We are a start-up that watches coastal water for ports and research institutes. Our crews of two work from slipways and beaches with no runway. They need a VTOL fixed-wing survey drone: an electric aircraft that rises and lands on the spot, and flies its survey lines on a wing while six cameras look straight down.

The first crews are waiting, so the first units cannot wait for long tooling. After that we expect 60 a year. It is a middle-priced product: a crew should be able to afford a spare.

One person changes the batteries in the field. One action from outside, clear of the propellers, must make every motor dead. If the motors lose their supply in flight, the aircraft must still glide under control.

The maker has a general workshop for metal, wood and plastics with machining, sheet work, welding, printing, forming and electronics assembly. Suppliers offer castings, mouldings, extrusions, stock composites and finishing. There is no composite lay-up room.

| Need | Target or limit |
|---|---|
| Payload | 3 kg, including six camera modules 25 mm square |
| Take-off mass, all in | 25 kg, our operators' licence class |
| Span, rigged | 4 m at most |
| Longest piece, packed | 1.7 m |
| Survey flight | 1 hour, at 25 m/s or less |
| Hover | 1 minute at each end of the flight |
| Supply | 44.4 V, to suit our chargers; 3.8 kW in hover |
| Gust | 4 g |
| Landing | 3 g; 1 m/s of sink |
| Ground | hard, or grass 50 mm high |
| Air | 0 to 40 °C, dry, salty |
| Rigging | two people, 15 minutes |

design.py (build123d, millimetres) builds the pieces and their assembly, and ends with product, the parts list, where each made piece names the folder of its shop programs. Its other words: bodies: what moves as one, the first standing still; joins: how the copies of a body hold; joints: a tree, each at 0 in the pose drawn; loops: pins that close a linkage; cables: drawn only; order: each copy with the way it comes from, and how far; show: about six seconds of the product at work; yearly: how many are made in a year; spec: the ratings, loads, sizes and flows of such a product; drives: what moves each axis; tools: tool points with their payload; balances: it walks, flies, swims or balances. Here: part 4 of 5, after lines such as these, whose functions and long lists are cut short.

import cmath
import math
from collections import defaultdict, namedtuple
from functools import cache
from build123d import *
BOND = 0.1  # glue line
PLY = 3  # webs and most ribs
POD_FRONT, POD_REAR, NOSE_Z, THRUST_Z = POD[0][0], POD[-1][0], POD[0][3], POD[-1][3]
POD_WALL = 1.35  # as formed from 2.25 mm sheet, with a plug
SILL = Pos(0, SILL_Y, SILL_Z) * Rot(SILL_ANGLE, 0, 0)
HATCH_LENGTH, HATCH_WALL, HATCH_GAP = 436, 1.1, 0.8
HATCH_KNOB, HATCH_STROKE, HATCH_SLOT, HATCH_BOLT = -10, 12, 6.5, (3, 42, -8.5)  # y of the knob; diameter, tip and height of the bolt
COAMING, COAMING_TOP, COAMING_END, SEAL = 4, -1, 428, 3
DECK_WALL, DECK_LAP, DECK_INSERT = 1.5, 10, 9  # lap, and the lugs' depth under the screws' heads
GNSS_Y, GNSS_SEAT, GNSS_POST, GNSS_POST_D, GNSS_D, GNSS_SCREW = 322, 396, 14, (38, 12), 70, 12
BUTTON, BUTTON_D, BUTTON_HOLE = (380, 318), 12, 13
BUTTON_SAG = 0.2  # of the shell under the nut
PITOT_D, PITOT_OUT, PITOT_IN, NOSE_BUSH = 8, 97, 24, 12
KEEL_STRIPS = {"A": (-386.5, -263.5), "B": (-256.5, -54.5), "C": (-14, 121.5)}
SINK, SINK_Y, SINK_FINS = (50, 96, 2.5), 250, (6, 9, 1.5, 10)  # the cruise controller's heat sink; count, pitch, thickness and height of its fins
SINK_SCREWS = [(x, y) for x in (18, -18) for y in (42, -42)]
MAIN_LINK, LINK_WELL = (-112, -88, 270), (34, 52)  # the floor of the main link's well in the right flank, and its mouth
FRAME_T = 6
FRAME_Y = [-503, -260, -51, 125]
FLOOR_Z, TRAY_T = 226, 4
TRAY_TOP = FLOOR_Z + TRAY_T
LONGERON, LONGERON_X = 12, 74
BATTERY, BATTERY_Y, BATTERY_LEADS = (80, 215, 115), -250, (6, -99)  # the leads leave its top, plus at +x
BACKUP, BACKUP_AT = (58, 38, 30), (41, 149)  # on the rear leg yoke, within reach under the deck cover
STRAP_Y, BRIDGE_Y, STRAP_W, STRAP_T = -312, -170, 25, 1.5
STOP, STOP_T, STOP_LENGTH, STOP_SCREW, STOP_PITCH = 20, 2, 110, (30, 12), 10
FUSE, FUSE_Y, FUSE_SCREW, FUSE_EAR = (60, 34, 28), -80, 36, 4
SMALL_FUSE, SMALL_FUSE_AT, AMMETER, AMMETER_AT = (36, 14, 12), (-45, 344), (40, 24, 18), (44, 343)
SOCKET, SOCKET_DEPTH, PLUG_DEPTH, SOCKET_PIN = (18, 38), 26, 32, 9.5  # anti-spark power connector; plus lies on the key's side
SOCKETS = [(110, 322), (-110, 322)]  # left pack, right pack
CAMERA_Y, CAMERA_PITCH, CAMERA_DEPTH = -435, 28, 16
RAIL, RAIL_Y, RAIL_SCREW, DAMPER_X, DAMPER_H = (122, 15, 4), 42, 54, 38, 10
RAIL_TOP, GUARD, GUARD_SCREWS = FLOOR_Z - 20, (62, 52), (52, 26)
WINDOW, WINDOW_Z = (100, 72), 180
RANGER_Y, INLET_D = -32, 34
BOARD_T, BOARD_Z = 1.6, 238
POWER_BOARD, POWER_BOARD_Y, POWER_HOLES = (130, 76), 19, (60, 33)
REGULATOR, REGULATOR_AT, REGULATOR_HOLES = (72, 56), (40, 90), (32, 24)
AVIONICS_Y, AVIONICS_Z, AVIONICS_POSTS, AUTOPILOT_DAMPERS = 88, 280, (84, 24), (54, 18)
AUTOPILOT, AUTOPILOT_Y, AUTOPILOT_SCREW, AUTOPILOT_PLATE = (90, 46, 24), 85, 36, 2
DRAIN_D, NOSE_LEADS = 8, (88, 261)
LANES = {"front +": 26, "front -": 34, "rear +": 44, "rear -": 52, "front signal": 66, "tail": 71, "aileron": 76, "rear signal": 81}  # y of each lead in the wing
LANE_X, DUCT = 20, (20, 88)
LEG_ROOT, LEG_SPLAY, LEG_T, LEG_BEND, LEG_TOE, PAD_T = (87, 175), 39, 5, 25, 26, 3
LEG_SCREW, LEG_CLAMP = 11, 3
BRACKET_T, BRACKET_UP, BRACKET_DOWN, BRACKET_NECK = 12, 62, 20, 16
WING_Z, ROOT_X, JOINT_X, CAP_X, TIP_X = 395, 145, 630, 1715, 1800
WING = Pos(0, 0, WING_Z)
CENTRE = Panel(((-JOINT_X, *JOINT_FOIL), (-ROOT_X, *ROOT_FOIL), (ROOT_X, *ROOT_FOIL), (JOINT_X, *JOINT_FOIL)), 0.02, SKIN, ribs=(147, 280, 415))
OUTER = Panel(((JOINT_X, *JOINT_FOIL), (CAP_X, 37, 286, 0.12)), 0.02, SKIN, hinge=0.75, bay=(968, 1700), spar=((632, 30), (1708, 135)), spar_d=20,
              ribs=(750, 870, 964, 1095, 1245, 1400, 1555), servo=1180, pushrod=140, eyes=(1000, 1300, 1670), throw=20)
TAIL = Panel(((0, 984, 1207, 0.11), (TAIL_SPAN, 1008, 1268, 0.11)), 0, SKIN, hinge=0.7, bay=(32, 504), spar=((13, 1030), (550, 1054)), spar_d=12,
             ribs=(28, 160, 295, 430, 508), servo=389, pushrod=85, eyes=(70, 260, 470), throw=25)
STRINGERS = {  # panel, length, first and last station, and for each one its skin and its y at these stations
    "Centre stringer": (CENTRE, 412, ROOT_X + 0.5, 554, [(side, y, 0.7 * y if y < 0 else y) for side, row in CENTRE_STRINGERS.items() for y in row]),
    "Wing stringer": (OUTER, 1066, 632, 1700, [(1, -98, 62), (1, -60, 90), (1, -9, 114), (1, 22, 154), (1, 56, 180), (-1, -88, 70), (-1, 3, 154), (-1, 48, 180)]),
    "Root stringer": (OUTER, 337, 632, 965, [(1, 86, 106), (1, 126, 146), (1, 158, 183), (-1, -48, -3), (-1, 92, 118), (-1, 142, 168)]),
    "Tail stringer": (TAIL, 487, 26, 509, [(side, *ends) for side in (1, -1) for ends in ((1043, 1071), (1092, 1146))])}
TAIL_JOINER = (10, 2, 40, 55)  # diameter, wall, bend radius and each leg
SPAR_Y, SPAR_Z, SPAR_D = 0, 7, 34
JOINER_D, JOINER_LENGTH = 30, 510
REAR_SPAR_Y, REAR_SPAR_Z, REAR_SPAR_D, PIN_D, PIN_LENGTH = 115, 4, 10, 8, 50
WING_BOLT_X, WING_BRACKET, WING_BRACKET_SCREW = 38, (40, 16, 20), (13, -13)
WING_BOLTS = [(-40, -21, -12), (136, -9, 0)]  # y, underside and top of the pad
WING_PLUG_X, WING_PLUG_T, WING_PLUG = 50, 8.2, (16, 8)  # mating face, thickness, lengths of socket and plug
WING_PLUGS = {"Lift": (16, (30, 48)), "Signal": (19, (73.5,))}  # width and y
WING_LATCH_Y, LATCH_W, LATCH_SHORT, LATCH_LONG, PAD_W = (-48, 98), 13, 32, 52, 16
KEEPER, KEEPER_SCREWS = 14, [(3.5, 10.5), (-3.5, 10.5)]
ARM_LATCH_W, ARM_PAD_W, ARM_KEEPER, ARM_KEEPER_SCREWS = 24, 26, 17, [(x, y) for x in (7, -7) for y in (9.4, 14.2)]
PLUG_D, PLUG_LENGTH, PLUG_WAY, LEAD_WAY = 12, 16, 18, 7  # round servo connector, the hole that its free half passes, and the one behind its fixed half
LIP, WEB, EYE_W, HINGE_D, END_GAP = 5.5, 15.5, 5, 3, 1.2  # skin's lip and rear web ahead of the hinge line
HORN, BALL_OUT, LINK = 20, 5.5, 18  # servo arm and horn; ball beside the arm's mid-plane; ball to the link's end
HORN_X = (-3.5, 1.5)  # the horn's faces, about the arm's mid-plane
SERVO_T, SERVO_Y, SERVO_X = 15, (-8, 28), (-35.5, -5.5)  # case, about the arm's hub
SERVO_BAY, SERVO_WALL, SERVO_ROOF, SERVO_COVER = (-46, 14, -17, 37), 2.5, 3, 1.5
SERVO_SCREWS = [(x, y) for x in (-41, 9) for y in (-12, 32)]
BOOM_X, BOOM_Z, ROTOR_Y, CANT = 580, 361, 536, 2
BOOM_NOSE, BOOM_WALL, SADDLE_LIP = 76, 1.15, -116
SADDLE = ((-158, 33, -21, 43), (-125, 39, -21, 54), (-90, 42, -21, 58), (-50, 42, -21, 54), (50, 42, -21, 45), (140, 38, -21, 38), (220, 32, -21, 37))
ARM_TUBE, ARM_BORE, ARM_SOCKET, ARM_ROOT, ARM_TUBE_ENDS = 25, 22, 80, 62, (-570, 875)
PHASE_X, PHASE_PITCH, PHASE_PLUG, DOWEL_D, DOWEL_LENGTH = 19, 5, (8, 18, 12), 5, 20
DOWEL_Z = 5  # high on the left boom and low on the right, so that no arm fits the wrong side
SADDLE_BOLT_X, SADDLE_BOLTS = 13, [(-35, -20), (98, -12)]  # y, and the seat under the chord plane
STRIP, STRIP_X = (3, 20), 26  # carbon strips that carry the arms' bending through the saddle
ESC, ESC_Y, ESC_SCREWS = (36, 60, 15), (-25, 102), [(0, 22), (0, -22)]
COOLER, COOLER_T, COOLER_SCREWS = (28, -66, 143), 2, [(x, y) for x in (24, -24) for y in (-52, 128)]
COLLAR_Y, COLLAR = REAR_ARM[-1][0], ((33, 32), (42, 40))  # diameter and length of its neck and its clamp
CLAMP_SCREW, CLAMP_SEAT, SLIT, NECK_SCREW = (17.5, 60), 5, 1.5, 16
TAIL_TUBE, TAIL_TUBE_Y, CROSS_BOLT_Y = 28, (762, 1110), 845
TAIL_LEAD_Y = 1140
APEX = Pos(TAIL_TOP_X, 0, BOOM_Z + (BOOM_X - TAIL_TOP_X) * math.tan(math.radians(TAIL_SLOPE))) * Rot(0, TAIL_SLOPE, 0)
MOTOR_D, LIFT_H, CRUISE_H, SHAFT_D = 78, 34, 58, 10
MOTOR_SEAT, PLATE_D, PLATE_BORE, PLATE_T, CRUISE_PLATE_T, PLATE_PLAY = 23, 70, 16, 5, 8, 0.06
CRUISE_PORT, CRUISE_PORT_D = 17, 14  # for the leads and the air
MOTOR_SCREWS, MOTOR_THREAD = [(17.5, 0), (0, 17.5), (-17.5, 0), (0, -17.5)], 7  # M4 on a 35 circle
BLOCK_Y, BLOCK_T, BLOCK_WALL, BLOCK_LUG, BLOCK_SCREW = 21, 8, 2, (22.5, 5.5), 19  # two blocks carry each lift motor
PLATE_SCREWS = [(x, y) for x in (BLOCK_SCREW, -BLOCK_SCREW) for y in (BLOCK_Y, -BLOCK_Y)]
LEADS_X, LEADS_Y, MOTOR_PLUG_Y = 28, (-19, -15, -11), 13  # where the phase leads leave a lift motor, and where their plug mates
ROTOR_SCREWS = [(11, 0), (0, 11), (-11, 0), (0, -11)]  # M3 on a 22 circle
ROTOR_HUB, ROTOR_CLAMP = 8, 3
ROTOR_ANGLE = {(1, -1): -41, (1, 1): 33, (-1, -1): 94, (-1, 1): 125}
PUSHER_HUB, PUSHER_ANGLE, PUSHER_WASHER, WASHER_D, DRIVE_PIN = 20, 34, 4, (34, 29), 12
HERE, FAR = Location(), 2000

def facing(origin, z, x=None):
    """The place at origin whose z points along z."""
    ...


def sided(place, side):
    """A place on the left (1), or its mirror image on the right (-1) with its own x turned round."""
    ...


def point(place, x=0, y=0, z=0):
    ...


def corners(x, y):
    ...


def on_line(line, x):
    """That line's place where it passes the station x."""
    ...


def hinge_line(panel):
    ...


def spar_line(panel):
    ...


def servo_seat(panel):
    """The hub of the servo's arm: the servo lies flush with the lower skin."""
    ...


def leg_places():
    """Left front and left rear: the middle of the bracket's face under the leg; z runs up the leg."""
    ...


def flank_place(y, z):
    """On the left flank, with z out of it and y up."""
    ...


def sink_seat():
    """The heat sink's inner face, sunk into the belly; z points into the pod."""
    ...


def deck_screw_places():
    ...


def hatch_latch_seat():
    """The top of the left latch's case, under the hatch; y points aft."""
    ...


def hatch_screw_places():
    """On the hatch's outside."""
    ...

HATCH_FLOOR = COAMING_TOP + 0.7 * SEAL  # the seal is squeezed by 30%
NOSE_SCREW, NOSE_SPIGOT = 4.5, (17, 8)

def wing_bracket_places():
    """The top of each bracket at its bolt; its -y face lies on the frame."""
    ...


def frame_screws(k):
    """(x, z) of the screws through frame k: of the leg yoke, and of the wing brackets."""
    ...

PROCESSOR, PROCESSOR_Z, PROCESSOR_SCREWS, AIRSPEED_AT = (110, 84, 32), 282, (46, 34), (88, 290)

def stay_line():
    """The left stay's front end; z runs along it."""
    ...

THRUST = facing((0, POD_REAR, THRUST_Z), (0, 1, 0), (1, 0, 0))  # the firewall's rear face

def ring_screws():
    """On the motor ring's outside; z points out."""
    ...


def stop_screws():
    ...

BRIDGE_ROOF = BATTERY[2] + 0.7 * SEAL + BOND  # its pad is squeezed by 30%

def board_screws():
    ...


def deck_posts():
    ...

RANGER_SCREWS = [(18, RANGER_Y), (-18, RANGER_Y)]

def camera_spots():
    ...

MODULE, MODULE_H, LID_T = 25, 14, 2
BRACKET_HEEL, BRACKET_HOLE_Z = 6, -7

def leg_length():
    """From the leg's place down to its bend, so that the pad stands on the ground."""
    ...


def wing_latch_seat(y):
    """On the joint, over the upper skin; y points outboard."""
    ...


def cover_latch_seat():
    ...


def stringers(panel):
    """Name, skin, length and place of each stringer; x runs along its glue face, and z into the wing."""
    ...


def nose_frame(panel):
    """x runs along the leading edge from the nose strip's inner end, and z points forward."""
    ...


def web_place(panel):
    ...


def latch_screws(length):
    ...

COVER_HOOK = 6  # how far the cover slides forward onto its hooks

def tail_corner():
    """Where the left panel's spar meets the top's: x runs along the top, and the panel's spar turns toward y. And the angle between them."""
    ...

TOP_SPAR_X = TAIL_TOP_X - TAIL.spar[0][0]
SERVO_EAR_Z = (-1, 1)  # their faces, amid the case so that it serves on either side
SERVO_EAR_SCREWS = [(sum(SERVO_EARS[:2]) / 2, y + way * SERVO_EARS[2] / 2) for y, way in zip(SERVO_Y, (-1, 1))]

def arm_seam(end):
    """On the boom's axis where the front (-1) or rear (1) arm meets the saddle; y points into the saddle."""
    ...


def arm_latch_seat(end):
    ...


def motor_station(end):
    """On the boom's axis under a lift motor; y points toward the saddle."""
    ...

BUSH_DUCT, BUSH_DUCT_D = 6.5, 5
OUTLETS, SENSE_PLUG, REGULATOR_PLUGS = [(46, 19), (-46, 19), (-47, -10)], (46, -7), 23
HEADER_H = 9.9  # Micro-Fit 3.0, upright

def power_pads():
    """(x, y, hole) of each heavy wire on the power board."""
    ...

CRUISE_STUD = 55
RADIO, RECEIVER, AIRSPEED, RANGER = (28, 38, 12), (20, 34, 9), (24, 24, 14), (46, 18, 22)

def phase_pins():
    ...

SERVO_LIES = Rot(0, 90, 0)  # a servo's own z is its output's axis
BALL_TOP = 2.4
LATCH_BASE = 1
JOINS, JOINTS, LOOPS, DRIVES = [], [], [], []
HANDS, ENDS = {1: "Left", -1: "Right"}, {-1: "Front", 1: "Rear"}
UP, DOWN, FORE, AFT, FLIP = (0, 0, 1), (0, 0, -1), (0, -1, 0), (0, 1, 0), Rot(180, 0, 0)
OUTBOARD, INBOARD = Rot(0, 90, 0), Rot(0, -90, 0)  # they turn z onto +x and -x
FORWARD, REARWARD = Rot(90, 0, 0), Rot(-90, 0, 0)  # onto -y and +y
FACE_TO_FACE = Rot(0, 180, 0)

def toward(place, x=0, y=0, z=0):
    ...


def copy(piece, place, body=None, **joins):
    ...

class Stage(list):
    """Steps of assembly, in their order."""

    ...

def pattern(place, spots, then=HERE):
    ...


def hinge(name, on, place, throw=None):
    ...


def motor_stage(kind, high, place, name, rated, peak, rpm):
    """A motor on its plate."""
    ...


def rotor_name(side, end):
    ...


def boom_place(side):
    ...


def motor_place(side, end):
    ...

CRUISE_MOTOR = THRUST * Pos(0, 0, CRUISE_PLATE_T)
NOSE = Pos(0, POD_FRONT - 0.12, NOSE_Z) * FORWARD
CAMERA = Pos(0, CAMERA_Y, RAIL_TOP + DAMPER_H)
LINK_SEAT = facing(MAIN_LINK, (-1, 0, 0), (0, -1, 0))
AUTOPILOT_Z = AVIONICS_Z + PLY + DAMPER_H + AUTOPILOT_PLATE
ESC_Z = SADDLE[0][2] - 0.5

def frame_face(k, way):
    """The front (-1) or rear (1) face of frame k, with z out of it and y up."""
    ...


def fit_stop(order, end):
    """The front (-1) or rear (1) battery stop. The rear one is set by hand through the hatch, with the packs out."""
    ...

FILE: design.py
def build_pod(order):
    frame_place = lambda k: Pos(0, FRAME_Y[k]) * FORWARD
    third = order.lay("Front wing frame", frame_place(2))
    longerons = order.put([copy("Longeron", Pos(side * LONGERON_X, 0, FLOOR_Z), glue=[third]) for side in HANDS], FORE, 200)
    order.lay("Equipment tray", Pos(0, 0, FLOOR_Z), [[0, 10, 0], [0, 0, 40]], glue=longerons)
    tray = order.lay("Battery tray", Pos(0, 0, FLOOR_Z), [[0, -10, 0], [0, 0, 40]], glue=longerons)
    fourth = order.lay("Rear wing frame", frame_place(3), AFT, 130, glue=longerons)
    second = order.lay("Front leg frame", frame_place(1), FORE, 270, glue=longerons)
    first = order.lay("Nose frame", frame_place(0), FORE, 30, glue=longerons)
    frames = [first, second, third, fourth]
    order.put([copy("Wing bracket", place) for place in wing_bracket_places()], AFT, 20)
    necks = [sided(place * Pos(-BRACKET_T / 2, 0) * Rot(0, 0, 90 - 90 * end), side) for end, place in zip(ENDS, leg_places()) for side in HANDS]
    for k, end in zip((1, 3), ENDS):
        yoke, place = Stage(), Pos(0, FRAME_Y[k] + end * FRAME_T / 2) * Rot(0, 0, 90 - 90 * end)
        body = yoke.lay("Leg yoke", place, glue=[frames[k]])
        yoke.drive("Insert M4x8", pattern(place * FORWARD, frame_screws(k)[0]), press=[body])
        order.join_on(body.lower(), yoke, (0, end, 0), 10)
    for k, way in ((1, 1), (2, -1), (3, -1)):
        order.bolt("Cap screw M4x16", pattern(frame_face(k, way), sum(frame_screws(k), [])))

    # boards, avionics and payload go onto the open skeleton
    floor = Pos(0, 0, FLOOR_Z)
    order.lay("Rangefinder", floor * Pos(0, RANGER_Y) * FLIP, DOWN, 20)
    order.drive("Button screw M3x6", pattern(floor * Pos(0, 0, 2), RANGER_SCREWS))
    order.put([copy("Power board", Pos(0, POWER_BOARD_Y, BOARD_Z)), *[copy("Regulator board", Pos(side * REGULATOR_AT[0], REGULATOR_AT[1], BOARD_Z)) for side in HANDS]])
    order.drive("Tapping screw 2.9x9.5", pattern(Pos(0, 0, BOARD_Z + BOARD_T), board_screws()))
    deck, avionics, plate = Pos(0, AVIONICS_Y, AVIONICS_Z), Stage(), Stage()
    shelf = avionics.lay("Avionics deck", deck)
    dampers = corners(*AUTOPILOT_DAMPERS)
    avionics.drive("Damper", pattern(Pos(0, AUTOPILOT_Y, AVIONICS_Z + PLY), dampers))
    avionics.drive("Lock nut M3", pattern(Pos(0, AUTOPILOT_Y, AVIONICS_Z), dampers, FLIP))
    plate.lay("Autopilot plate", Pos(0, AUTOPILOT_Y, AUTOPILOT_Z - AUTOPILOT_PLATE))
    plate.lay("Autopilot", Pos(0, AUTOPILOT_Y, AUTOPILOT_Z))
    plate.drive("Button screw M3x6", [Pos(side * AUTOPILOT_SCREW, AUTOPILOT_Y, AUTOPILOT_Z - AUTOPILOT_PLATE) * FLIP for side in HANDS])
    avionics.join_on("autopilot", plate)
    avionics.drive("Button screw M3x6", pattern(Pos(0, AUTOPILOT_Y, AUTOPILOT_Z), dampers))
    avionics.put([copy(radio, deck * Pos(side * 80, 0, PLY), glue=[shelf]) for radio, side in (("Telemetry radio", -1), ("Receiver", 1))])
    order.join_on("avionics", avionics)
    order.drive("Tapping screw 2.9x9.5", pattern(Pos(0, 0, AVIONICS_Z + PLY), deck_posts()))
    order.drive("Processor", [frame_face(0, -1) * Pos(0, PROCESSOR_Z)])
    order.bolt("Cap screw M4x12", pattern(frame_face(0, 1) * Pos(0, PROCESSOR_Z), corners(*PROCESSOR_SCREWS)))
    order.drive("Airspeed sensor", [frame_face(0, -1) * Pos(*AIRSPEED_AT)], glue=[first])
    order.drive("Power socket", pattern(frame_face(1, -1), SOCKETS), glue=[second])
    order.put([copy("Nut bar", floor * Pos(x, y + STOP_PITCH) * Rot(0, 0, 90), glue=[tray]) for x, y in stop_screws()], DOWN, 12)
    fit_stop(order, 1)
    bridge = Stage()
    arch = bridge.lay("Battery bridge", Pos(0, BRIDGE_Y, TRAY_TOP), glue=longerons)
    bridge.lay("Bridge pad", Pos(0, BRIDGE_Y, TRAY_TOP + BRIDGE_ROOF - BOND), DOWN, 150, glue=[arch])
    order.join_on("battery bridge", bridge, UP, 160)
    order.lay("Main fuse", Pos(0, FUSE_Y, TRAY_TOP))
    ears = [(FUSE_SCREW, FUSE_Y), (-FUSE_SCREW, FUSE_Y)]
    order.drive("Button screw M4x16", pattern(Pos(0, 0, TRAY_TOP + FUSE_EAR), ears))
    order.drive("Washer M4", pattern(floor, ears, FLIP), 12)
    order.drive("Lock nut M4", pattern(floor * Pos(0, 0, -0.8), ears, FLIP), 12)
    for piece, spot in (("Avionics fuse", SMALL_FUSE_AT), ("Current sensor", AMMETER_AT)):
        order.drive(piece, [frame_face(2, -1) * Pos(*spot)], glue=[third])
    for turn in (0, 180):
        hanger, place = Stage(), floor * Pos(0, CAMERA_Y) * Rot(0, 0, turn)
        body = hanger.lay("Payload hanger", place, glue=[tray])
        hanger.drive("Insert M4x8", [place * Pos(RAIL_SCREW, end * RAIL_Y, RAIL_TOP - FLOOR_Z) * FLIP for end in ENDS], press=[body])
        hanger.drive("Insert M3x4", [place * Pos(GUARD_SCREWS[0], end * GUARD_SCREWS[1]) for end in ENDS], press=[body])
        order.join_on(body.lower(), hanger, DOWN, 30)
    order.put([copy("Payload rail", Pos(0, CAMERA_Y + end * RAIL_Y, RAIL_TOP - RAIL[2])) for end in ENDS], DOWN, 30)
    order.drive("Button screw M4x12", pattern(Pos(0, CAMERA_Y, RAIL_TOP - RAIL[2]), corners(RAIL_SCREW, RAIL_Y), FLIP))
    order.drive("Damper", pattern(CAMERA * Pos(0, 0, -DAMPER_H), corners(DAMPER_X, RAIL_Y)))
    order.lay("Camera housing", CAMERA)
    order.drive("Camera module", pattern(CAMERA * Pos(0, 0, 2 - CAMERA_DEPTH), camera_spots()), 80)
    order.drive("Camera pad", pattern(CAMERA * Pos(0, 0, 2 - CAMERA_DEPTH + MODULE_H), camera_spots()), 60)
    JOINS.extend([pad, module, "glue"] for pad, module in zip(order[-1]["put"], order[-2]["put"]))
    order.lay("Camera lid", CAMERA * Pos(0, 0, 2.5))
    order.drive("Button screw M3x8", pattern(CAMERA * Pos(0, 0, 2.5 + LID_T), corners(DAMPER_X, RAIL_Y)))
    order.lay("Camera guard", floor * Pos(0, CAMERA_Y))
    order.drive("Countersunk screw M3x8", pattern(Pos(0, CAMERA_Y, TRAY_TOP), corners(*GUARD_SCREWS)))

    # the shells close round it
    ring = order.lay("Coaming", SILL * Pos(0, 0, COAMING_TOP - COAMING), glue=[first, second])
    stays = [order.drive("Stay", [sided(stay_line(), side)], glue=[fourth])[0] for side in HANDS]
    frames.append(order.lay("Firewall", HERE, AFT, 40, glue=stays))
    left = order.lay("Left pod shell", HERE, (1, 0, 0), 200, glue=[ring, *frames])
    linings = [("Deck ring", HERE), ("Window bezel", Pos(0, CAMERA_Y, WINDOW_Z)), ("Chin strip", HERE), ("Sink bezel", HERE), *[(f"Keel strip {k}", HERE) for k in KEEL_STRIPS]]
    inside = order.put([copy(piece, place, glue=[left]) for piece, place in linings], (-1, 0, 0), 200)
    flank = Stage()
    right = flank.lay("Right pod shell", HERE, glue=[left, ring, *frames, *inside])
    well = flank.lay("Link well", HERE, (1, 0, 0), 150, glue=[right])
    flank.drive("Power socket", [LINK_SEAT], 70, glue=[well])
    order.join_on("right flank", flank, (-1, 0, 0), 200)
    order.lay("Shoulder", HERE, glue=[left, right])
    order.lay("Hatch seal", SILL * Pos(0, 0, COAMING_TOP), toward(SILL, z=1), glue=[ring])
    order.lay("Window", Pos(0, CAMERA_Y, WINDOW_Z), DOWN, 20, glue=inside[1:2])
    order.drive("Nose bush", [NOSE], glue=[left, right])
    order.drive("Pitot", [NOSE], 60)
    order.drive("Set screw M3x6", [NOSE * Pos(0, -PITOT_D / 2 + 0.03 - 6, NOSE_SCREW) * FORWARD])
    button = flank_place(*BUTTON)
    order.drive("Arming button", [button])
    order.lay("Button nut", button * Pos(0, 0, -POD_WALL - BUTTON_SAG) * FLIP, [toward(button, z=-65), [0, 0, 120]])
    order.drive("Motor ring", [THRUST], glue=frames[-1:])
    order.join_on("cruise motor", motor_stage("Cruise", CRUISE_H, CRUISE_MOTOR, "pusher", 2.0, 3.6, 6900), AFT, 30)
    for place in ring_screws():
        order.drive("Button screw M3x10", [THRUST * place])
    cooler, under = Stage(), sink_seat() * Pos(0, 0, -SINK[2])
    cooler.lay("Heat sink", sink_seat())
    cooler.drive("Speed controller", [sink_seat()])
    cooler.drive("Button screw M3x8", pattern(under, ESC_SCREWS, FLIP))
    order.join_on("cruise controller", cooler, toward(under, z=-1), 30)
    order.drive("Tapping screw 2.9x9.5", pattern(under, SINK_SCREWS, FLIP))
    order.drive("Insert M3x4", [place * Pos(0, 0, -DECK_INSERT) for place in deck_screw_places()], press=inside[:1])
    order.lay("Backup battery", Pos(*BACKUP_AT, FLOOR_Z - 0.5), [[0, 0, 40], [-35, 100, 0], [0, 0, 200]], glue=["Leg yoke-2"])
    cover, post = Stage(), Pos(0, GNSS_Y, GNSS_SEAT)
    cover.lay("Deck cover", HERE)
    cover.lay("Antenna post", post)
    cover.lay("GNSS antenna", post * Pos(0, 0, GNSS_POST))
    cover.drive("Cap screw M3x25", [post * Pos(side * GNSS_SCREW, 0, -6) * FLIP for side in HANDS])
    order.join_on("deck cover", cover)
    order.drive("Deck screw", deck_screw_places())
    for k, neck in enumerate(necks):
        order.lay("Leg bracket", neck, toward(neck, z=-1), BRACKET_UP + 10, glue=[f"Leg yoke-{k // 2 + 1}"])
    for place in leg_places():
        for side in HANDS:
            leg, out = Stage(), sided(place * Pos(LEG_T + LEG_CLAMP, 0, BRACKET_HOLE_Z) * OUTBOARD, side)
            blade = leg.lay("Leg", sided(place, side) * Rot(0, 0, 90 - 90 * side))
            leg.lay("Foot pad", Pos(side * (point(place, LEG_T + LEG_BEND, 0, -leg_length()).X + LEG_TOE / 2), place.position.Y), DOWN, 10, glue=[blade])
            order.join_on(blade.lower(), leg, toward(out, z=1), 6)
            order.lay("Leg clamp", sided(place * Pos(LEG_T + LEG_CLAMP / 2, 0), side), toward(out, z=1), 3)
            order.drive("Button screw M5x20", pattern(out, [(0, LEG_SCREW), (0, -LEG_SCREW)]), 20)


def latch_on(order, piece, seat):
    screws = {"Keeper": KEEPER_SCREWS, "Arm keeper": ARM_KEEPER_SCREWS, "Short latch": latch_screws(LATCH_SHORT), "Long latch": latch_screws(LATCH_LONG)}[piece]
    order.drive(piece, [seat], 15)
    order.drive("Tapping screw 2.2x6.5", pattern(seat * Pos(0, 0, LATCH_BASE), screws), 15)


def lay_stringers(stage, panel, face, at, sides, bonds):
    """The stringers of the upper (1) or lower (-1) skin."""
    laid = [copy(name, sided(at * line * Pos(length / 2, 0), side), glue=bonds) for side in sides for name, skin, length, line in stringers(panel) if skin == face]
    return stage.put(laid, toward(sided(at, sides[0]), z=1))


def rib_name(panel, x):
    return f"{'Centre' if panel is CENTRE else 'Wing' if panel is OUTER else 'Tail'} rib {'ABCDEFG'[panel.ribs.index(x)]}"


def wing_plug_places(kind, side):
    return [sided(WING * Pos(WING_PLUG_X, y, SPAR_Z) * INBOARD, side) for y in WING_PLUGS[kind][1]]


def centre_wing():
    stage = Stage()
    lower = stage.lay("Centre lower skin", WING)
    lay_stringers(stage, CENTRE, -1, WING, [1, -1], [lower])
    strips = stage.put([copy(f"{hand} centre nose strip", sided(WING * nose_frame(CENTRE), side), glue=[lower]) for side, hand in HANDS.items()])
    stage.put([copy("Lower spar web", WING * Rot(0, 0, turn), glue=[lower, "Centre spar-1"]) for turn in (0, 180)])
    ribs = [copy(rib_name(CENTRE, x), WING * Pos(side * x, 0), glue=[lower]) for side in HANDS for x in CENTRE.ribs]
    ribs += [copy(piece, WING, glue=[lower]) for piece in ("Centre box", "Left end rib", "Right end rib")]
    stage.put(ribs)
    for piece, y, z in (("Centre spar", SPAR_Y, SPAR_Z), ("Rear spar", REAR_SPAR_Y, REAR_SPAR_Z)):
        stage.drive(piece, [WING * Pos(1 - JOINT_X, y, z) * OUTBOARD], 2 * JOINT_X + 10, glue=ribs)
    for side, rib in zip(HANDS, ribs[-2:]):
        stage.drive("Servo socket", [sided(WING * Pos(JOINT_X, LANES["aileron"], SPAR_Z) * OUTBOARD, side)], glue=[rib])
        for kind in WING_PLUGS:
            stage.drive(f"{kind} socket", wing_plug_places(kind, side), 20, glue=["Centre box-1"])
    strips = strips + lay_stringers(stage, CENTRE, 1, WING, [1, -1], [])
    webs = stage.put([copy("Upper spar web", WING * Rot(0, 0, turn), glue=["Centre spar-1"]) for turn in (0, 180)])
    stage.lay("Centre upper skin", WING, glue=[lower, *ribs, *strips, *webs])
    stage.drive("Insert M5x8", [WING * Pos(side * BOOM_X + way * SADDLE_BOLT_X, y, seat) * FLIP for side in HANDS for way in (1, -1) for y, seat in SADDLE_BOLTS])
    JOINS.extend([insert, ribs[k // 4 - 2], "press"] for k, insert in enumerate(stage[-1]["put"]))
    return stage


def lay_panel(stage, panel, root, side, kind, ends):
    """Lower skin, stringers, nose strip, ribs, web and servo frame; ends: the printed piece that goes in with the ribs."""
    at, hand = lambda place: sided(root * place, side), HANDS[side]
    up = toward(at(HERE), z=1)
    lower = stage.lay(f"{hand} {kind} lower skin", at(HERE))
    lay_stringers(stage, panel, -1, root, [side], [lower])
    piece, turn = ("Tail nose strip", 90 - 90 * side) if panel is TAIL else (f"{hand} wing nose strip", 0)
    strip = stage.lay(piece, at(nose_frame(panel)) * Rot(0, 0, turn), up, glue=[lower])
    ribs = stage.put([copy(rib_name(panel, x), at(Pos(x, 0)), glue=[lower]) for x in panel.ribs] + [copy(f"{hand} {ends}", at(HERE), glue=[lower])], up)
    web = stage.lay(f"{kind.title()} web", at(web_place(panel)), up, glue=[lower])
    frame = stage.lay(f"{hand} {kind} servo frame", at(servo_seat(panel)), up)
    return lower, ribs, web, [strip, frame]


def hang_surface(stage, panel, at, side, name, pieces, rod, web):
    """The control surface on its hinge eyes, then servo, cover and pushrod."""
    line, seat, surface, link = hinge_line(panel), servo_seat(panel), Stage(), Stage()
    out, down, fore = toward(at(line * OUTBOARD), z=1), toward(at(seat), z=-1), toward(at(line), y=-1)
    halves = []
    for piece in pieces:
        halves.append(surface.lay(f"{HANDS[side]} {piece}", at(HERE), out, 20, name, glue=halves[:]))
    surface.put([copy("Hinge eye", at(on_line(line, x)), glue=[web]) for x in panel.eyes], fore, 25)
    surface.drive(rod, [at(line * Pos(END_GAP + 0.5, 0) * OUTBOARD)], hinge_rod(panel) + 10, name, glue=halves)
    stage.join_on(name, surface, [toward(at(line), y=7), [0, 100, 0]])
    case, arm = stage.put([copy("Servo case", at(seat * SERVO_LIES)), copy("Servo arm", at(seat * SERVO_LIES * Rot(0, 0, -90)), f"{name} servo")], down, 30)
    stage.drive("Tapping screw 2.2x6.5", [at(place) for place in pattern(seat * Pos(0, 0, SERVO_EAR_Z[0]), SERVO_EAR_SCREWS, FLIP)], 15)
    cover = seat * Pos(0, 0, -(SERVO_T + SERVO_COVER) / 2)
    stage.lay("Servo cover", at(cover * SERVO_LIES), down, 30)
    stage.drive("Tapping screw 2.2x6.5", [at(place) for place in pattern(cover * Pos(0, 0, -SERVO_COVER / 2), SERVO_SCREWS, FLIP)], 15)
    pins = [place * Pos(BALL_OUT, 0, -HORN) * OUTBOARD for place in (seat, on_line(line, panel.servo))]
    axis, along = Plane(line).x_dir, (pins[1].position - pins[0].position).normalized()
    eyes = [facing(pin.position, axis, way * along.cross(axis)) for pin, way in zip(pins, (1, -1))]
    link.put([copy("Ball link", at(eyes[0]), f"{name} rod"), copy("Link ball", at(pins[0]), f"{name} servo")])
    link.drive(f"Pushrod M3x{panel.pushrod - 20}", [at(facing((pins[0].position + pins[1].position) / 2 + along * (panel.pushrod / 2 - 10), along))], 15, f"{name} rod")
    for reach in (LINK, panel.pushrod - LINK - 2.4):
        link.drive("Jam nut M3", [at(facing(pins[0].position + along * reach, along, axis))], panel.pushrod - reach, f"{name} rod")
    link.put([copy("Ball link", at(eyes[1]), f"{name} rod"), copy("Link ball", at(pins[1]), name)], link[-1]["from"], 15)
    stage.join_on(f"{name} rod", link, down, 20)
    stage.drive("Button screw M3x10", [at(pins[0] * Pos(0, 0, BALL_TOP))], 15, f"{name} servo")
    stage.drive("Button screw M3x16", [at(pins[1] * Pos(0, 0, BALL_TOP))], 20, name)
    stage.drive("Lock nut M3", [at(pins[1] * Pos(0, 0, HORN_X[0] - BALL_OUT) * FLIP)], 12, name)
    hinge(name, "airframe", at(on_line(line, panel.servo) * OUTBOARD), panel.throw)
    hinge(f"{name} servo", "airframe", at(seat * OUTBOARD))
    hinge(f"{name} rod", f"{name} servo", at(pins[0]))
    LOOPS.append({"between": [f"{name} rod", name], "at": list(at(pins[1]).position), "axis": out})
    DRIVES.append({"joint": name, "by": [case, arm], "rated": 1.5, "peak": 2.4, "speed": 400, "brake": False})


def hinge_rod(panel):
    return round((panel.bay[1] - panel.bay[0]) / Plane(hinge_line(panel)).x_dir.X - 4)


def spar_length(panel):
    return math.floor(math.dist(*panel.spar))


def outer_wing(side):
    stage, hand, at = Stage(), HANDS[side], lambda place: sided(WING * place, side)
    lower, ribs, web, under = lay_panel(stage, OUTER, WING, side, "wing", "root rib")
    tie = stage.lay(f"{hand} spar block", WING, glue=ribs[1:2])
    spar = stage.drive("Wing spar", [at(spar_line(OUTER) * OUTBOARD)], spar_length(OUTER) + 20, glue=[*ribs, tie])
    stage.drive("Joiner", [at(Pos(JOINT_X + JOINER_LENGTH / 2, SPAR_Y, SPAR_Z) * INBOARD)], JOINER_LENGTH / 2 + 10, glue=[*ribs[:2], ribs[-1], tie])
    stage.drive("Dowel pin 8x50", [at(Pos(JOINT_X + PIN_LENGTH / 2, REAR_SPAR_Y, REAR_SPAR_Z) * INBOARD)], glue=ribs[-1:])
    under += lay_stringers(stage, OUTER, 1, WING, [side], [])
    upper = stage.lay(f"{hand} wing upper skin", at(HERE), glue=[lower, web, *under, *ribs])
    stage.lay(f"{hand} wing tip", at(HERE), toward(at(spar_line(OUTER) * OUTBOARD), z=1), 30, glue=[lower, upper, *spar])
    hang_surface(stage, OUTER, at, side, f"{hand.lower()} aileron", ["inner aileron", "outer aileron"], "Aileron hinge rod", web)
    for y in WING_LATCH_Y:
        latch_on(stage, "Keeper", at(wing_latch_seat(y)))
    return stage


def tail_panel(side, top, joiner):
    stage, hand, at = Stage(), HANDS[side], lambda place: sided(APEX * place, side)
    lower, ribs, web, under = lay_panel(stage, TAIL, APEX, side, "tail", "tail socket")
    stage.lay("Tail spar", at(spar_line(TAIL) * OUTBOARD), toward(at(spar_line(TAIL) * INBOARD), z=1), spar_length(TAIL) + 10, glue=[*ribs, top, joiner])
    under += lay_stringers(stage, TAIL, 1, APEX, [side], [])
    stage.lay(f"{hand} tail upper skin", at(HERE), toward(at(HERE), z=1), glue=[lower, web, *under, *ribs, top])
    JOINS.append([lower, top, "glue"])
    hang_surface(stage, TAIL, at, side, f"{hand.lower()} ruddervator", ["ruddervator tip", "ruddervator"], "Ruddervator hinge rod", web)
    stage.lay("Tail tube", boom_place(side) * Pos(0, TAIL_TUBE_Y[0]) * REARWARD, FORE, 120, glue=ribs[-1:])
    return stage


def tail():
    stage, middle, corner = Stage(), Pos(0, 0, APEX.position.Z), tail_corner()[0]
    left = stage.lay("Left tail top", middle)
    spar = stage.drive("Top spar", [middle * Pos(TOP_SPAR_X, corner.position.Y) * INBOARD], TOP_SPAR_X + 10, glue=[left])
    right = stage.lay("Right tail top", middle, (-1, 0, 0), TOP_SPAR_X + 10, glue=[left, *spar])
    for (side, hand), top in zip(HANDS.items(), (left, right)):
        joiner = stage.lay("Tail joiner", sided(corner, side) * Rot(0, 90 - 90 * side, 0), (side, 0, 0), 100, glue=spar)
        stage.join_on(f"{hand.lower()} tail panel", tail_panel(side, top, joiner), toward(sided(APEX * spar_line(TAIL) * OUTBOARD, side), z=1), 80)
    return stage


def arm(side, end):
    """Each connector's free half is pushed onto its fixed half by hand, on its leads, before the joint closes."""
    stage, boom, which, motor = Stage(), boom_place(side), ENDS[end], motor_place(side, end)
    seam, plug = boom * arm_seam(end), boom * motor_station(end) * Pos(LEADS_X, MOTOR_PLUG_Y)
    tube = stage.lay(f"{which} arm tube", seam * Pos(0, ARM_SOCKET) * FORWARD)
    root = stage.lay(f"{which} arm root", boom, (0, -end, 0), ARM_SOCKET + ARM_ROOT + 10, glue=[tube])
    liner = copy(f"{which} arm liner", boom, glue=[tube])
    stage.put([liner, *[copy("Motor block", motor * Pos(0, way * BLOCK_Y, -MOTOR_SEAT) * FORWARD, glue=[tube]) for way in ENDS]], (0, end, 0), arm_tube(end))
    stage.drive("Dowel pin 5x20", [seam * Pos(-PHASE_X, -DOWEL_LENGTH / 2, side * DOWEL_Z) * REARWARD], glue=[root])
    stage.drive("Phase plug", [seam * Pos(PHASE_X, 0) * REARWARD], glue=[root])
    stage.lay("Phase socket", plug * FORWARD, [toward(plug, y=-15), [0, 0, 60]], glue=[liner])
    lower = stage.lay(f"{which} arm bottom", boom, DOWN, glue=[root, liner])
    stage.lay(f"{which} arm top", boom, glue=[lower, root, liner])
    stage.lay("Phase plug", plug * REARWARD, [toward(plug, y=-9), [0, 0, 60]])
    stage.join_on(f"{rotor_name(side, end)} motor", motor_stage("Lift", LIFT_H, motor, rotor_name(side, end), 1.8, 3.3, 5600), toward(motor, z=1), 30)
    stage.drive("Cap screw M3x10", pattern(motor * Pos(0, 0, -PLATE_T - BLOCK_LUG[1]), PLATE_SCREWS, FLIP), 50)
    stage.lay("Phase socket", seam * Pos(PHASE_X, 0) * FORWARD, toward(seam, y=1), 20)
    if end > 0:
        inner = seam * Pos(0, ARM_SOCKET) * REARWARD
        for piece, bush, mouth in (("Servo plug", "Arm bush", inner), ("Servo socket", "Bolt bush", tail_mouth(side) * FACE_TO_FACE)):
            stage.drive(piece, [mouth], glue=stage.drive(bush, [mouth * Pos(0, 0, -1)], 50, glue=[tube]))
        stage.lay("Servo socket", inner * FACE_TO_FACE, FORE, 20)
        stage.drive("Tail collar", [collar_place(side)], 160, glue=[tube])
        for turn in (FORWARD, REARWARD):
            stage.drive("Button screw M4x6", [collar_place(side) * Pos(0, 0, NECK_SCREW) * turn * Pos(0, 0, COLLAR[0][0] / 2)])
    return stage


def tail_mouth(side):
    return boom_place(side) * Pos(0, ARM_TUBE_ENDS[1]) * FORWARD


def arm_tube(end):
    return abs(ARM_TUBE_ENDS[end > 0] - arm_seam(end).position.Y) + ARM_SOCKET


def collar_place(side):
    return boom_place(side) * Pos(0, COLLAR_Y) * REARWARD * Rot(0, 0, 90)


def build_boom(order, side):
    stage, cooler, boom, hand = Stage(), Stage(), boom_place(side), HANDS[side]
    body = stage.lay(f"{hand} saddle", boom)
    stage.put([copy("Saddle strip", boom * Pos(way * STRIP_X, 0), glue=[body]) for way in (1, -1)], FORE, SADDLE[-1][0] - SADDLE[0][0] + 10)
    for end in ENDS:
        latch_on(stage, "Arm keeper", boom * arm_latch_seat(end))
    order.join_on(f"{hand.lower()} saddle", stage, [[0, -60, 0], [0, 0, -100]])
    order[-1]["turn"] = {"at": [0, SADDLE_LIP, WING_Z + 27], "axis": [1, 0, 0], "angle": -6}  # hooked over the leading edge, and swung up
    order.bolt("Cap screw M5x18", [boom * Pos(way * SADDLE_BOLT_X, y, WING_Z - BOOM_Z + seat - 9) * FLIP for way in (1, -1) for y, seat in SADDLE_BOLTS], 60)
    cooler.lay("Cooling plate", boom * Pos(0, 0, ESC_Z))
    cooler.drive("Speed controller", [boom * Pos(0, y, ESC_Z) for y in ESC_Y])
    cooler.drive("Button screw M3x6", [boom * Pos(x, at + y, ESC_Z - COOLER_T) * FLIP for at in ESC_Y for x, y in ESC_SCREWS])
    order.join_on(f"{hand.lower()} controllers", cooler, DOWN, 30)
    order.drive("Tapping screw 2.9x9.5", pattern(boom * Pos(0, 0, ESC_Z - COOLER_T), COOLER_SCREWS, FLIP))
    for end, which in ENDS.items():
        order.join_on(f"{hand} {which} arm".lower(), arm(side, end), (0, end, 0), ARM_SOCKET + 15)
        latch_on(order, "Long latch", boom * arm_latch_seat(end))


def load_pod(order):
    """Packs, front stop, strap, plugs and hatch."""
    entry = FRAME_Y[0] + FRAME_T / 2 + 5.5 + BATTERY[1] / 2 - BATTERY_Y
    for side in HANDS:
        order.lay("Battery", Pos(side * BATTERY[0] / 2, BATTERY_Y, TRAY_TOP), [[0, entry, 0], [0, 0, 220]])
    fit_stop(order, -1)
    order.append({"put": [copy("Strap", Pos(0, STRAP_Y, TRAY_TOP))], "in_place": "threaded"})
    for place in pattern(frame_face(1, -1), SOCKETS):
        order.lay("Power plug", place, [[0, -115, 0], [-place.position.X / 2, 0, 0], [0, 0, 200]])
    hatch, floor = Stage(), SILL * Pos(0, 0, HATCH_FLOOR)  # the hatch is built up on its own pod, so that it fits
    frame = hatch.lay("Hatch frame", floor)
    hatch.lay("Hatch tongue", floor, toward(SILL, y=1), 30, glue=[frame])
    order.join_on("hatch frame", hatch, [toward(SILL, y=7, z=6), toward(SILL, z=80)])
    order[-1]["turn"] = {"at": list(point(SILL, 0, HATCH_GAP, 22)), "axis": [1, 0, 0], "angle": 4.5}
    for side in HANDS:
        seat = sided(hatch_latch_seat(), side)
        order.put([copy("Hatch latch", seat), copy("Hatch bolt", seat)], [toward(seat, y=-HATCH_STROKE), [0, 0, 40]])
    order.drive("Hatch", [SILL], 60, glue=[frame])
    for place in hatch_screw_places():
        order.drive("Tapping screw 2.2x6.5", [place], 15)


def build():
    order = Stage()
    build_pod(order)
    order.join_on("centre wing", centre_wing())
    order.bolt("Cap screw M6x25", [WING * Pos(side * WING_BOLT_X, y, top) for side in HANDS for y, _, top in WING_BOLTS], 80)
    for side in HANDS:
        for kind in WING_PLUGS:
            order.put([copy(f"{kind} plug", place) for place in wing_plug_places(kind, side)], [[-side * 20, 0, 0], [0, 0, 60]])
    cover = Stage()
    cover.lay("Wing cover", WING)
    latch_on(cover, "Keeper", WING * cover_latch_seat())
    order.join_on("wing cover", cover, [[0, COVER_HOOK, 0], [0, 0, 50]])
    latch_on(order, "Short latch", WING * cover_latch_seat())
    for side, hand in HANDS.items():
        build_boom(order, side)
        order.lay("Servo plug", sided(WING * Pos(JOINT_X, LANES["aileron"], SPAR_Z) * INBOARD, side), (side, 0, 0), 20)
        order.join_on(f"{hand.lower()} wing", outer_wing(side), (side, 0, 0), JOINER_LENGTH / 2 + 10)
        for y in WING_LATCH_Y:
            latch_on(order, "Short latch", sided(WING * wing_latch_seat(y), side))
    order.put([copy("Servo plug", tail_mouth(side)) for side in HANDS], AFT, 20)
    order.join_on("tail", tail(), AFT, 140)
    for side in HANDS:
        JOINS.append([f"Tail collar-{1 + (side < 0)}", f"Tail tube-{1 + (side < 0)}", "clamp"])
        order.drive("Cap screw M3x12", [collar_place(side) * Pos(CLAMP_SCREW[0], -CLAMP_SEAT, CLAMP_SCREW[1]) * FORWARD])
        order.drive("Button screw M4x35", [sided(Pos(BOOM_X + TAIL_TUBE / 2, CROSS_BOLT_Y, BOOM_Z) * OUTBOARD, side)], 40)
        order.drive("Lock nut M4", [sided(Pos(BOOM_X - TAIL_TUBE / 2, CROSS_BOLT_Y, BOOM_Z) * INBOARD, side)])
    load_pod(order)
    for (side, end), angle in ROTOR_ANGLE.items():
        seat, name = motor_place(side, end) * Pos(0, 0, LIFT_H) * Rot(0, 0, angle), rotor_name(side, end)
        order.drive("Anticlockwise rotor" if side == end else "Clockwise rotor", [seat * Pos(0, 0, ROTOR_HUB / 2)], body=name)
        order.drive("Rotor clamp", [seat * Pos(0, 0, ROTOR_HUB)], body=name)
        order.drive("Button screw M3x16", pattern(seat * Pos(0, 0, ROTOR_HUB + ROTOR_CLAMP), ROTOR_SCREWS), body=name)
    seat = CRUISE_MOTOR * Pos(0, 0, CRUISE_H) * Rot(0, 0, PUSHER_ANGLE)
    order.lay("Pusher", seat * Pos(0, 0, PUSHER_HUB / 2) * FLIP, AFT, CRUISE_STUD + 5, "pusher")  # cambered side forward
    for piece, z in (("Pusher washer", PUSHER_HUB), ("Lock nut M10", PUSHER_HUB + PUSHER_WASHER)):
        order.drive(piece, [seat * Pos(0, 0, z)], CRUISE_STUD + 5, "pusher")
    order.drive("Main link", [LINK_SEAT], 60)  # last: no drive is live before
    return order


ORDER = build()


# ---------------------------------------------------------------- Harness

def lead(d, colour, *route):
    """A cable along straight runs between these corners, with bends of 3.3 diameters."""
    route = [Vector(p) for p in route]
    ways = [(b - a).normalized() for a, b in zip(route, route[1:])]
    through = [(route[0], ways[0])]
    for corner, before, after in zip(route[1:], ways, ways[1:]):
        back = 3.3 * d * math.tan(math.radians(before.get_angle(after)) / 2)
        through += [(corner - before * back, before), (corner + after * back, after)] if back > 0.5 else [(corner, after)]
    through.append((route[-1], ways[-1]))
    return {"d": d, "finish": f"{colour} rubber", "through": [["airframe", [round(v, 2) for v in p], [round(v, 4) for v in way]] for p, way in through]}


def servo_lead(*route):
    """Ground, 8 V and signal, side by side."""
    return [lead(1.2, colour, *(Vector(p) + Vector(k, k, k) * 0.9 for p in route)) for k, colour in ((-1, "brown"), (0, "red"), (1, "orange"))]


def on_board(spot, above=0):
    return spot[0], spot[1] + POWER_BOARD_Y, BOARD_Z + BOARD_T + above


FEED_D = 8.5  # 6 AWG

def supply_leads():
    """Left pack's plus, current sensor, main link, fuse, board; and from the board's minus through the right pack to the left one. Plus is the upper pin of both sockets."""
    top, face = BOARD_Z + BOARD_T, FRAME_Y[1] - FRAME_T / 2
    back, plug, (x, z), (apart, along) = face + SOCKET_DEPTH, face - PLUG_DEPTH, SOCKETS[0], BATTERY_LEADS
    pad = lambda name: (power_pads()[name][0], power_pads()[name][1] + POWER_BOARD_Y)
    plus, minus, fuse_z, (_, link_y, link_z) = z + SOCKET_PIN, z - SOCKET_PIN, TRAY_TOP + 16, MAIN_LINK
    link = lambda pin, out=0: (MAIN_LINK[0] + SOCKET_DEPTH + out, link_y, link_z + pin * SOCKET_PIN)
    for side in HANDS:
        for pole, colour in ((1, "red"), (-1, "black")):
            start, loop, pin = side * BATTERY[0] / 2 + pole * apart, plug - 98 + 7 * side * pole, z + pole * SOCKET_PIN
            yield lead(FEED_D, colour, (start, BATTERY_Y + along, TRAY_TOP + BATTERY[2]), (start, loop, 376), (side * x, loop, pin), (side * x, plug, pin))
    sensor = lambda end, out=0, up=0, off=10: point(frame_face(2, -1) * Pos(*AMMETER_AT), end * (AMMETER[0] / 2 + out), up, off)
    yield lead(FEED_D, "red", (x, back, plus), (x, -200, plus), sensor(1, 40), sensor(1))
    yield lead(FEED_D, "red", sensor(-1), sensor(-1, 16), link(1, 26), link(1))
    yield lead(FEED_D, "red", link(-1), link(-1, 12), (-FUSE[0] / 2 - 12, FUSE_Y, fuse_z), (-FUSE[0] / 2, FUSE_Y, fuse_z))
    yield lead(FEED_D, "red", (FUSE[0] / 2, FUSE_Y, fuse_z), (64, FUSE_Y, fuse_z), (64, -50, 298), (*pad("battery +"), 298), (*pad("battery +"), top))
    yield lead(FEED_D, "black", (x, back, minus), (x, -104, minus), (-x, -104, plus), (-x, back, plus))
    yield lead(FEED_D, "black", (-x, back, minus), (-x, -110, minus), (*pad("battery -"), 300), (*pad("battery -"), top))
    tap = lambda end, out=0, up=0: point(frame_face(2, -1) * Pos(*SMALL_FUSE_AT), end * (SMALL_FUSE[0] / 2 + out), up, SMALL_FUSE[2] / 2)
    yield lead(3, "red", sensor(-1, 0, 9, 6), tap(1))  # the avionics' feed leaves ahead of link and main fuse
    for name, up, out in (("left avionics", -2, 9), ("right avionics", 2, 26)):
        drop = tap(-1, out, -25)
        yield lead(2.5, "red", tap(-1, 0, up), tap(-1, out, up), drop, (*pad(name), drop.Z), (*pad(name), top))
    esc = lambda x, y: point(sink_seat(), x, y, ESC[2] - 4)
    for side, colour in ((1, "red"), (-1, "black")):
        px, py = pad("cruise +" if side > 0 else "cruise -")
        yield lead(5, colour, (px, py, top), (px, py, 266), (px, 150, 266), esc(px, -ESC[1] / 2 - 26), esc(px, -ESC[1] / 2))
        rx, inlet, outlet, fused = side * REGULATOR_AT[0], REGULATOR_AT[1] - REGULATOR_PLUGS, REGULATOR_AT[1] + REGULATOR_PLUGS, OUTLETS[side < 0]
        yield lead(4, "red", on_board(fused), on_board(fused, 30), (rx, inlet, top + 30), (rx, inlet, top))
        yield lead(5, "orange", (rx, outlet, top + HEADER_H), (rx, outlet, 268), (rx, 150, 268), (rx, 150, 308), (rx, AUTOPILOT_Y + AUTOPILOT[1] / 2, 308))
        bx, aft = 20 + 4 * side, BACKUP_AT[1] + BACKUP[1] / 2  # the backup's leads loop aft, where a hand reaches their plug
        yield lead(3, "red", (bx, aft, 242), (bx, aft + 24, 242), (side * 24, aft + 24, 275), (side * 24, 110, 275), (side * 24, 110, top))
    for k in (-1, 0, 1):
        end = point(CRUISE_MOTOR, CRUISE_PORT + 3 * k, CRUISE_PORT + (1 if k else -2))
        yield lead(3.5, "black", esc(8 * k, ESC[1] / 2), esc(8 * k, 85), (end.X, 485, end.Z), end)  # along the belly, far from the compass


def sensor_leads():
    top, wall, pilot = BOARD_Z + BOARD_T, FRAME_Y[0] - FRAME_T / 2, AUTOPILOT_Z + 10
    front, rear, (ax, az), (nx, nz) = AUTOPILOT_Y - AUTOPILOT[1] / 2, AUTOPILOT_Y + AUTOPILOT[1] / 2, AIRSPEED_AT, NOSE_LEADS
    button, esc = flank_place(*BUTTON), point(sink_seat(), -12, 0, ESC[2])
    yield lead(3, "black", (0, GNSS_Y, GNSS_SEAT + GNSS_POST), (0, GNSS_Y, pilot + 8), (0, rear, pilot + 8))
    yield lead(3, "grey", point(button, z=-16), point(button, z=-34), (22, 200, pilot + 8), (22, rear, pilot + 8))
    yield lead(3, "grey", (0, RANGER_Y, FLOOR_Z), (0, RANGER_Y, 290), (0, 30, pilot), (0, front, pilot))
    yield lead(3, "grey", on_board(SENSE_PLUG), on_board(SENSE_PLUG, pilot + 8 - top), (38, 40, pilot + 8), (38, front, pilot + 8))
    sensor = point(frame_face(2, -1) * Pos(*AMMETER_AT), -10, -AMMETER[1] / 2, 6)
    yield lead(3, "grey", sensor, (sensor.X, sensor.Y, pilot + 10), (10, -20, pilot + 10), (10, front, pilot + 10))
    yield lead(3, "white", (esc.X, rear, pilot), (esc.X, esc.Y, pilot), esc)
    for side, size in ((-1, RADIO), (1, RECEIVER)):
        yield lead(3, "grey", (side * 74, 78, AVIONICS_Z + PLY + size[2]), (side * 74, 78, pilot + 4), (side * AUTOPILOT[0] / 2, 78, pilot + 4))
    flank = lambda side, z: [(side * PROCESSOR[0] / 2, wall - 18, z), (side * nx, wall - 18, z), (side * nx, -470, z)]
    beside = lambda side, z: [(side * x, y, z) for x, y in ((86, -400), (86, -245), (94, -190), (94, -150), (90, -110))]  # out of the packs' way, and round the bridge
    for start, z, x in (([(ax, wall, az), (ax, -470, az)], nz + 7, 26), (flank(1, nz), nz, 32)):
        yield lead(3, "grey", *start, *beside(1, z), (90, 10, z), (x + 4, 48, pilot + z - nz - 4), (x + 4, front, pilot + z - nz - 4))
    yield lead(4, "red", *flank(-1, nz + 8), *beside(-1, 240), (-86, -62, 240), on_board(OUTLETS[2], 40), on_board(OUTLETS[2]))
    for x, y in camera_spots():
        x, z = x + y / 8, FLOOR_Z - 3  # under the guard
        yield lead(2, "black", point(CAMERA, x, y, 2 - CAMERA_DEPTH + MODULE_H), (x, CAMERA_Y + y, z), (x, wall - 12, z), (x, wall - 12, PROCESSOR_Z - PROCESSOR[1] / 2))
    for z in (2.2, -2.2):  # total and static pressure
        yield lead(4, "white", point(NOSE, 0, z, -PITOT_IN - 6), (0, -690, NOSE_Z + z), (ax, -580, az + z), (ax, wall - AIRSPEED[2] - 5, az + z))


def wing_leads(side):
    boom, z, esc = boom_place(side), WING_Z + SPAR_Z, BOOM_Z + ESC_Z + ESC[2] / 2
    flip = lambda p: (side * p.X, p.Y, p.Z)

    def across(lane, dx, drop):
        y, x = LANES[lane], side * BOOM_X + dx
        return [(side * (WING_PLUG_X + WING_PLUG[0]), y, z), (x, y, z), (x, y, drop)]

    for lane, y in LANES.items():  # from the pod up to the plugs
        rise = lambda start: [(side * LANE_X, y, start), (side * LANE_X, y, z), (side * (WING_PLUG_X - WING_PLUG[1]), y, z)]
        if lane[-1] in "+-":
            yield lead(5, "red" if lane[-1] == "+" else "black", *rise(BOARD_Z + BOARD_T))
        elif lane.endswith("signal"):
            yield lead(3, "white", *rise(AUTOPILOT_Z + AUTOPILOT[2]))
        else:
            yield from servo_lead(*rise(AUTOPILOT_Z + AUTOPILOT[2]))
    for end, at in zip(ENDS, ESC_Y):
        for pole, colour, dx in (("+", "red", 8), ("-", "black", -8)):
            yield lead(5, colour, *across(f"{ENDS[end].lower()} {pole}", dx, esc), (side * BOOM_X + dx, at - end * ESC[1] / 2, esc))
        seam, motor, station = boom * arm_seam(end), motor_place(side, end), boom * motor_station(end)
        for k, (y, (_, pin)) in enumerate(zip(LEADS_Y, phase_pins())):
            low = point(seam, 9.5 + 3.5 * k, ARM_SOCKET - 6, esc - BOOM_Z)
            yield lead(3.5, "black", (low.X, at + end * ESC[1] / 2, esc), low, point(seam, PHASE_X, 26, pin), point(seam, PHASE_X, PHASE_PLUG[2], pin))
            yield lead(3.5, "black", point(motor, LEADS_X, y), *(point(station, LEADS_X, along, pin) for along in (y, MOTOR_PLUG_Y - PHASE_PLUG[2])))
            inward = [(LEADS_X, MOTOR_PLUG_Y + PHASE_PLUG[2]), (LEADS_X, 32), (PHASE_X, 60)]
            yield lead(3.5, "black", *(point(station, *spot, pin) for spot in inward), point(seam, PHASE_X, -PHASE_PLUG[2], pin))
    yield lead(3, "white", *across("front signal", 0, esc), (side * BOOM_X, ESC_Y[0] + ESC[1] / 2, esc))
    yield lead(3, "white", *across("rear signal", 10, esc + ESC[2] / 2))
    yield from servo_lead(*across("tail", 0, BOOM_Z), point(boom * arm_seam(1), 0, ARM_SOCKET + PLUG_LENGTH))
    duct = [point(boom, 0, y, z) for y, z in ((ROTOR_Y, 0), (CROSS_BOLT_Y - 20, BUSH_DUCT), (CROSS_BOLT_Y + 6, BUSH_DUCT))]
    yield from servo_lead(point(boom * arm_seam(1), 0, ARM_SOCKET - PLUG_LENGTH), *duct, point(boom, 0, ARM_TUBE_ENDS[1] - PLUG_LENGTH, 4))
    servo = lambda place, panel: [flip(point(place * servo_seat(panel), x, 10, 2)) for x in (SERVO_BAY[0] - 18, SERVO_X[0])]
    yield from servo_lead(point(boom, 0, ARM_TUBE_ENDS[1] + PLUG_LENGTH), point(boom, 0, TAIL_LEAD_Y), flip(point(APEX, TAIL.servo - 60, TAIL_LEAD_Y - 3)), *servo(APEX, TAIL))
    yield from servo_lead(*across("aileron", side * (JOINT_X - PLUG_LENGTH - BOOM_X), z)[:2])
    over_spar = [(JOINT_X + PLUG_LENGTH, LANES["aileron"], SPAR_Z), (770, LANES["aileron"], SPAR_Z), (885, 86, SPAR_Z), (905, 76, 17.7), (925, 40, 17.7), (945, 20, SPAR_Z), (1105, 30, 4)]
    yield from servo_lead(*[flip(point(WING, *p)) for p in over_spar], *servo(WING, OUTER))


# ---------------------------------------------------------------- Bill of materials

def made(material, finish, *names):
    return {name: {"folder": name.lower().replace(" ", "_"), "material": material, "finish": finish} for name in names}


def both(*names):
    return [f"{hand} {name}" for name in names for hand in HANDS.values()]


def bought(name, material, finish, grams, threads=()):
    return {"bought": name, "material": material, "finish": finish, "grams": grams, **({"threads": list(threads)} if threads else {})}


def tapped(spots, d, z0, z1, male=False):
    return [{"male": male, "d": d, "pitch": {3: 0.5, 4: 0.7, 10: 1.5, 12: 0.75}[d], "from": [x, y, z0], "to": [x, y, z1]} for x, y in spots]


def motor(kind, name, grams, threads):
    return {f"{kind} motor base": bought(name, "aluminium", "black anodised", grams[0], tapped(MOTOR_SCREWS, 4, 0, MOTOR_THREAD)),
            f"{kind} motor windings": bought(name, "copper on silicon steel", "copper", grams[1]),
            f"{kind} motor bearing": bought(name, "bearing steel", "steel", 9),
            f"{kind} motor bell": bought(name, "aluminium and steel", "black anodised", grams[2], threads)}


def tube_order(name):
    d, bore, length, *_ = TUBES[name]
    return f"carbon fibre {f'tube {d:g} x {bore:g}' if bore else f'rod {d}'}, {length:.0f} long" + ", ground to h9" * (name in GROUND) + ", bore H9" * (name in SIZED)


TUBES = {  # diameter, bore, length, cross holes
    "Centre spar": (SPAR_D, JOINER_D, 2 * JOINT_X - 2), "Rear spar": (REAR_SPAR_D, PIN_D + 0.1, 2 * JOINT_X - 2), "Joiner": (JOINER_D - 0.1, 26, JOINER_LENGTH),
    "Wing spar": (OUTER.spar_d, 16, spar_length(OUTER)), "Tail spar": (TAIL.spar_d, TAIL_JOINER[0] + 0.1, spar_length(TAIL)), "Top spar": (TAIL.spar_d, TAIL_JOINER[0] + 0.1, 2 * TOP_SPAR_X),
    "Front arm tube": (ARM_TUBE, ARM_BORE, arm_tube(-1)), "Rear arm tube": (ARM_TUBE, ARM_BORE, arm_tube(1), *(arm_tube(1) - ARM_TUBE_ENDS[1] + y for y in (COLLAR_Y + NECK_SCREW, CROSS_BOLT_Y))),
    "Tail tube": (TAIL_TUBE - 0.05, ARM_TUBE + 0.1, TAIL_TUBE_Y[1] - TAIL_TUBE_Y[0], CROSS_BOLT_Y - TAIL_TUBE_Y[0]),
    "Aileron hinge rod": (HINGE_D, 0, hinge_rod(OUTER)), "Ruddervator hinge rod": (HINGE_D, 0, hinge_rod(TAIL))}
GROUND = ("Joiner", "Front arm tube", "Rear arm tube", "Tail tube")  # the slip joints: ordered ground outside, or with a sized bore
SIZED = ("Centre spar", "Rear spar", "Tail spar", "Top spar", "Tail tube")
CARBON = 1.55e-3  # grams a cubic millimetre
WHITE, NYLON = "#e9ebee paint", "#c9c9c4 plastic"
SERVO = "digital wing servo 36 x 15 x 30, steel gears, 8 V, 2.4 N m, with flat lugs, aluminium arm and plug-in lead"
POWER_CONNECTOR = "anti-spark power connector, keyed, 12 mm contacts, 300 A"
PHASE_CONNECTOR, SERVO_CONNECTOR = "three-pole motor connector pair, 3.5 mm contacts, 60 A", "round three-pole connector pair 12 mm, keyed, latching, 5 A"
HATCH_CATCH = "spring-loaded hatch latch, 3 mm bolt, 12 mm stroke"

PIECES = {
    **made("ASA", WHITE, "Hatch", "Centre upper skin", "Centre lower skin", "Front arm top", "Front arm bottom", "Rear arm top", "Rear arm bottom", "Servo cover",
           *both("pod shell", "wing upper skin", "wing lower skin", "tail upper skin", "tail lower skin")),
    **made("ASA", "white plastic", "Tail nose strip", *both("centre nose strip", "wing nose strip")),
    **made("PA12", WHITE, "Shoulder", "Deck cover", "Wing cover", "Window bezel", "Sink bezel", "Link well", "Centre box", "Front arm root", "Rear arm root",
           *both("wing tip", "tail top", "tail socket", "saddle", "inner aileron", "outer aileron", "ruddervator", "ruddervator tip", "end rib", "root rib")),
    **made("PA12", NYLON, "Hatch tongue", "Deck ring", "Leg yoke", "Equipment tray", "Camera housing", "Camera lid", "Hinge eye", "Arm bush", "Bolt bush", "Firewall", "Battery bridge",
           "Payload hanger", "Front arm liner", "Rear arm liner", "Chin strip", *[f"Keel strip {k}" for k in KEEL_STRIPS], *both("wing servo frame", "tail servo frame", "spar block")),
    **made("spruce", "spruce", *STRINGERS),
    **made("plywood", "plywood", "Nose frame", "Front leg frame", "Front wing frame", "Rear wing frame", "Camera guard", "Coaming", "Hatch frame", "Battery tray", "Avionics deck",
           "Wing web", "Tail web", "Upper spar web", "Lower spar web", *[rib_name(panel, x) for panel in (CENTRE, OUTER, TAIL) for x in panel.ribs]),
    **made("aluminium 6061-T6", "aluminium", "Wing bracket", "Leg bracket", "Leg clamp", "Battery stop", "Nut bar", "Payload rail", "Cooling plate", "Autopilot plate"),
    **made("aluminium 6063-T6", "black anodised", "Heat sink"),
    **made("aluminium 6061-T6", "black anodised", "Motor block", "Motor ring", "Cruise plate", "Tail joiner", "Motor plate", "Rotor clamp", "Pusher washer", "Tail collar", "Antenna post"),
    **made("aluminium 7075-T6", "black anodised", "Leg"),
    **made("aluminium 6061-T6", WHITE, "Nose bush"),
    **made("beech", "beech", "Pusher"),
    **made("acrylic", "clear", "Window"),
    **made("foam", "black rubber", "Hatch seal", "Camera pad", "Bridge pad"),
    **made("rubber EPDM", "black rubber", "Foot pad"),
    **made("FR4", "green plastic", "Power board", "Regulator board"),
    **{name: bought(tube_order(name), "carbon fibre", "#18181a plastic", round(math.pi / 4 * (d * d - bore * bore) * length * CARBON))
       for name, (d, bore, length, *_) in TUBES.items()},
    "Longeron": bought("carbon fibre square tube 12 x 12 x 1", "carbon fibre", "#18181a plastic", 43),
    "Stay": bought("carbon fibre square tube 8 x 8 x 1", "carbon fibre", "#18181a plastic", 17),
    "Saddle strip": bought("carbon fibre strip 20 x 3, pultruded, 377 long", "carbon fibre", "#18181a plastic", 35),
    **motor("Lift", "brushless outrunner motor 6816, 160 KV, 50 V, 2300 W", (60, 225, 150), tapped(ROTOR_SCREWS, 3, LIFT_H, LIFT_H - 6.2)),
    **motor("Cruise", "brushless outrunner motor 6840, 165 KV, 50 V, 2800 W", (70, 340, 230), tapped([(0, 0)], SHAFT_D, CRUISE_H + PUSHER_HUB, CRUISE_H + CRUISE_STUD, True)),
    "Clockwise rotor": bought("carbon propeller 25 x 8, clockwise", "carbon fibre", "#2b2f38 plastic", 75),
    "Anticlockwise rotor": bought("carbon propeller 25 x 8, anticlockwise", "carbon fibre", "#2b2f38 plastic", 75),
    "Speed controller": bought("brushless speed controller 12S 50 V 80 A with current limit, aluminium case, bullet sockets", "aluminium", "black anodised", 85, tapped(ESC_SCREWS, 3, 0, 6)),
    "Servo case": bought(SERVO, "aluminium", "#8c1c1c paint", 38),
    "Servo arm": bought(SERVO, "aluminium", "#a8432a paint", 4, tapped([(0, HORN)], 3, 1.5, -1.5)),
    "Ball link": bought("ball link M3", "PA6-GF30", "black plastic", 1, [{"male": False, "d": 3, "pitch": 0.5, "from": [0, LINK, 0], "to": [0, LINK - 10, 0]}]),
    "Link ball": bought("ball link M3", "brass", "brass", 1),
    "Battery": bought("lithium-ion battery pack 6S 22.2 V 36 Ah 10 C, with handle, thermistor and a protection board that cuts charging only", "lithium cells", "#27407a plastic", 4250),
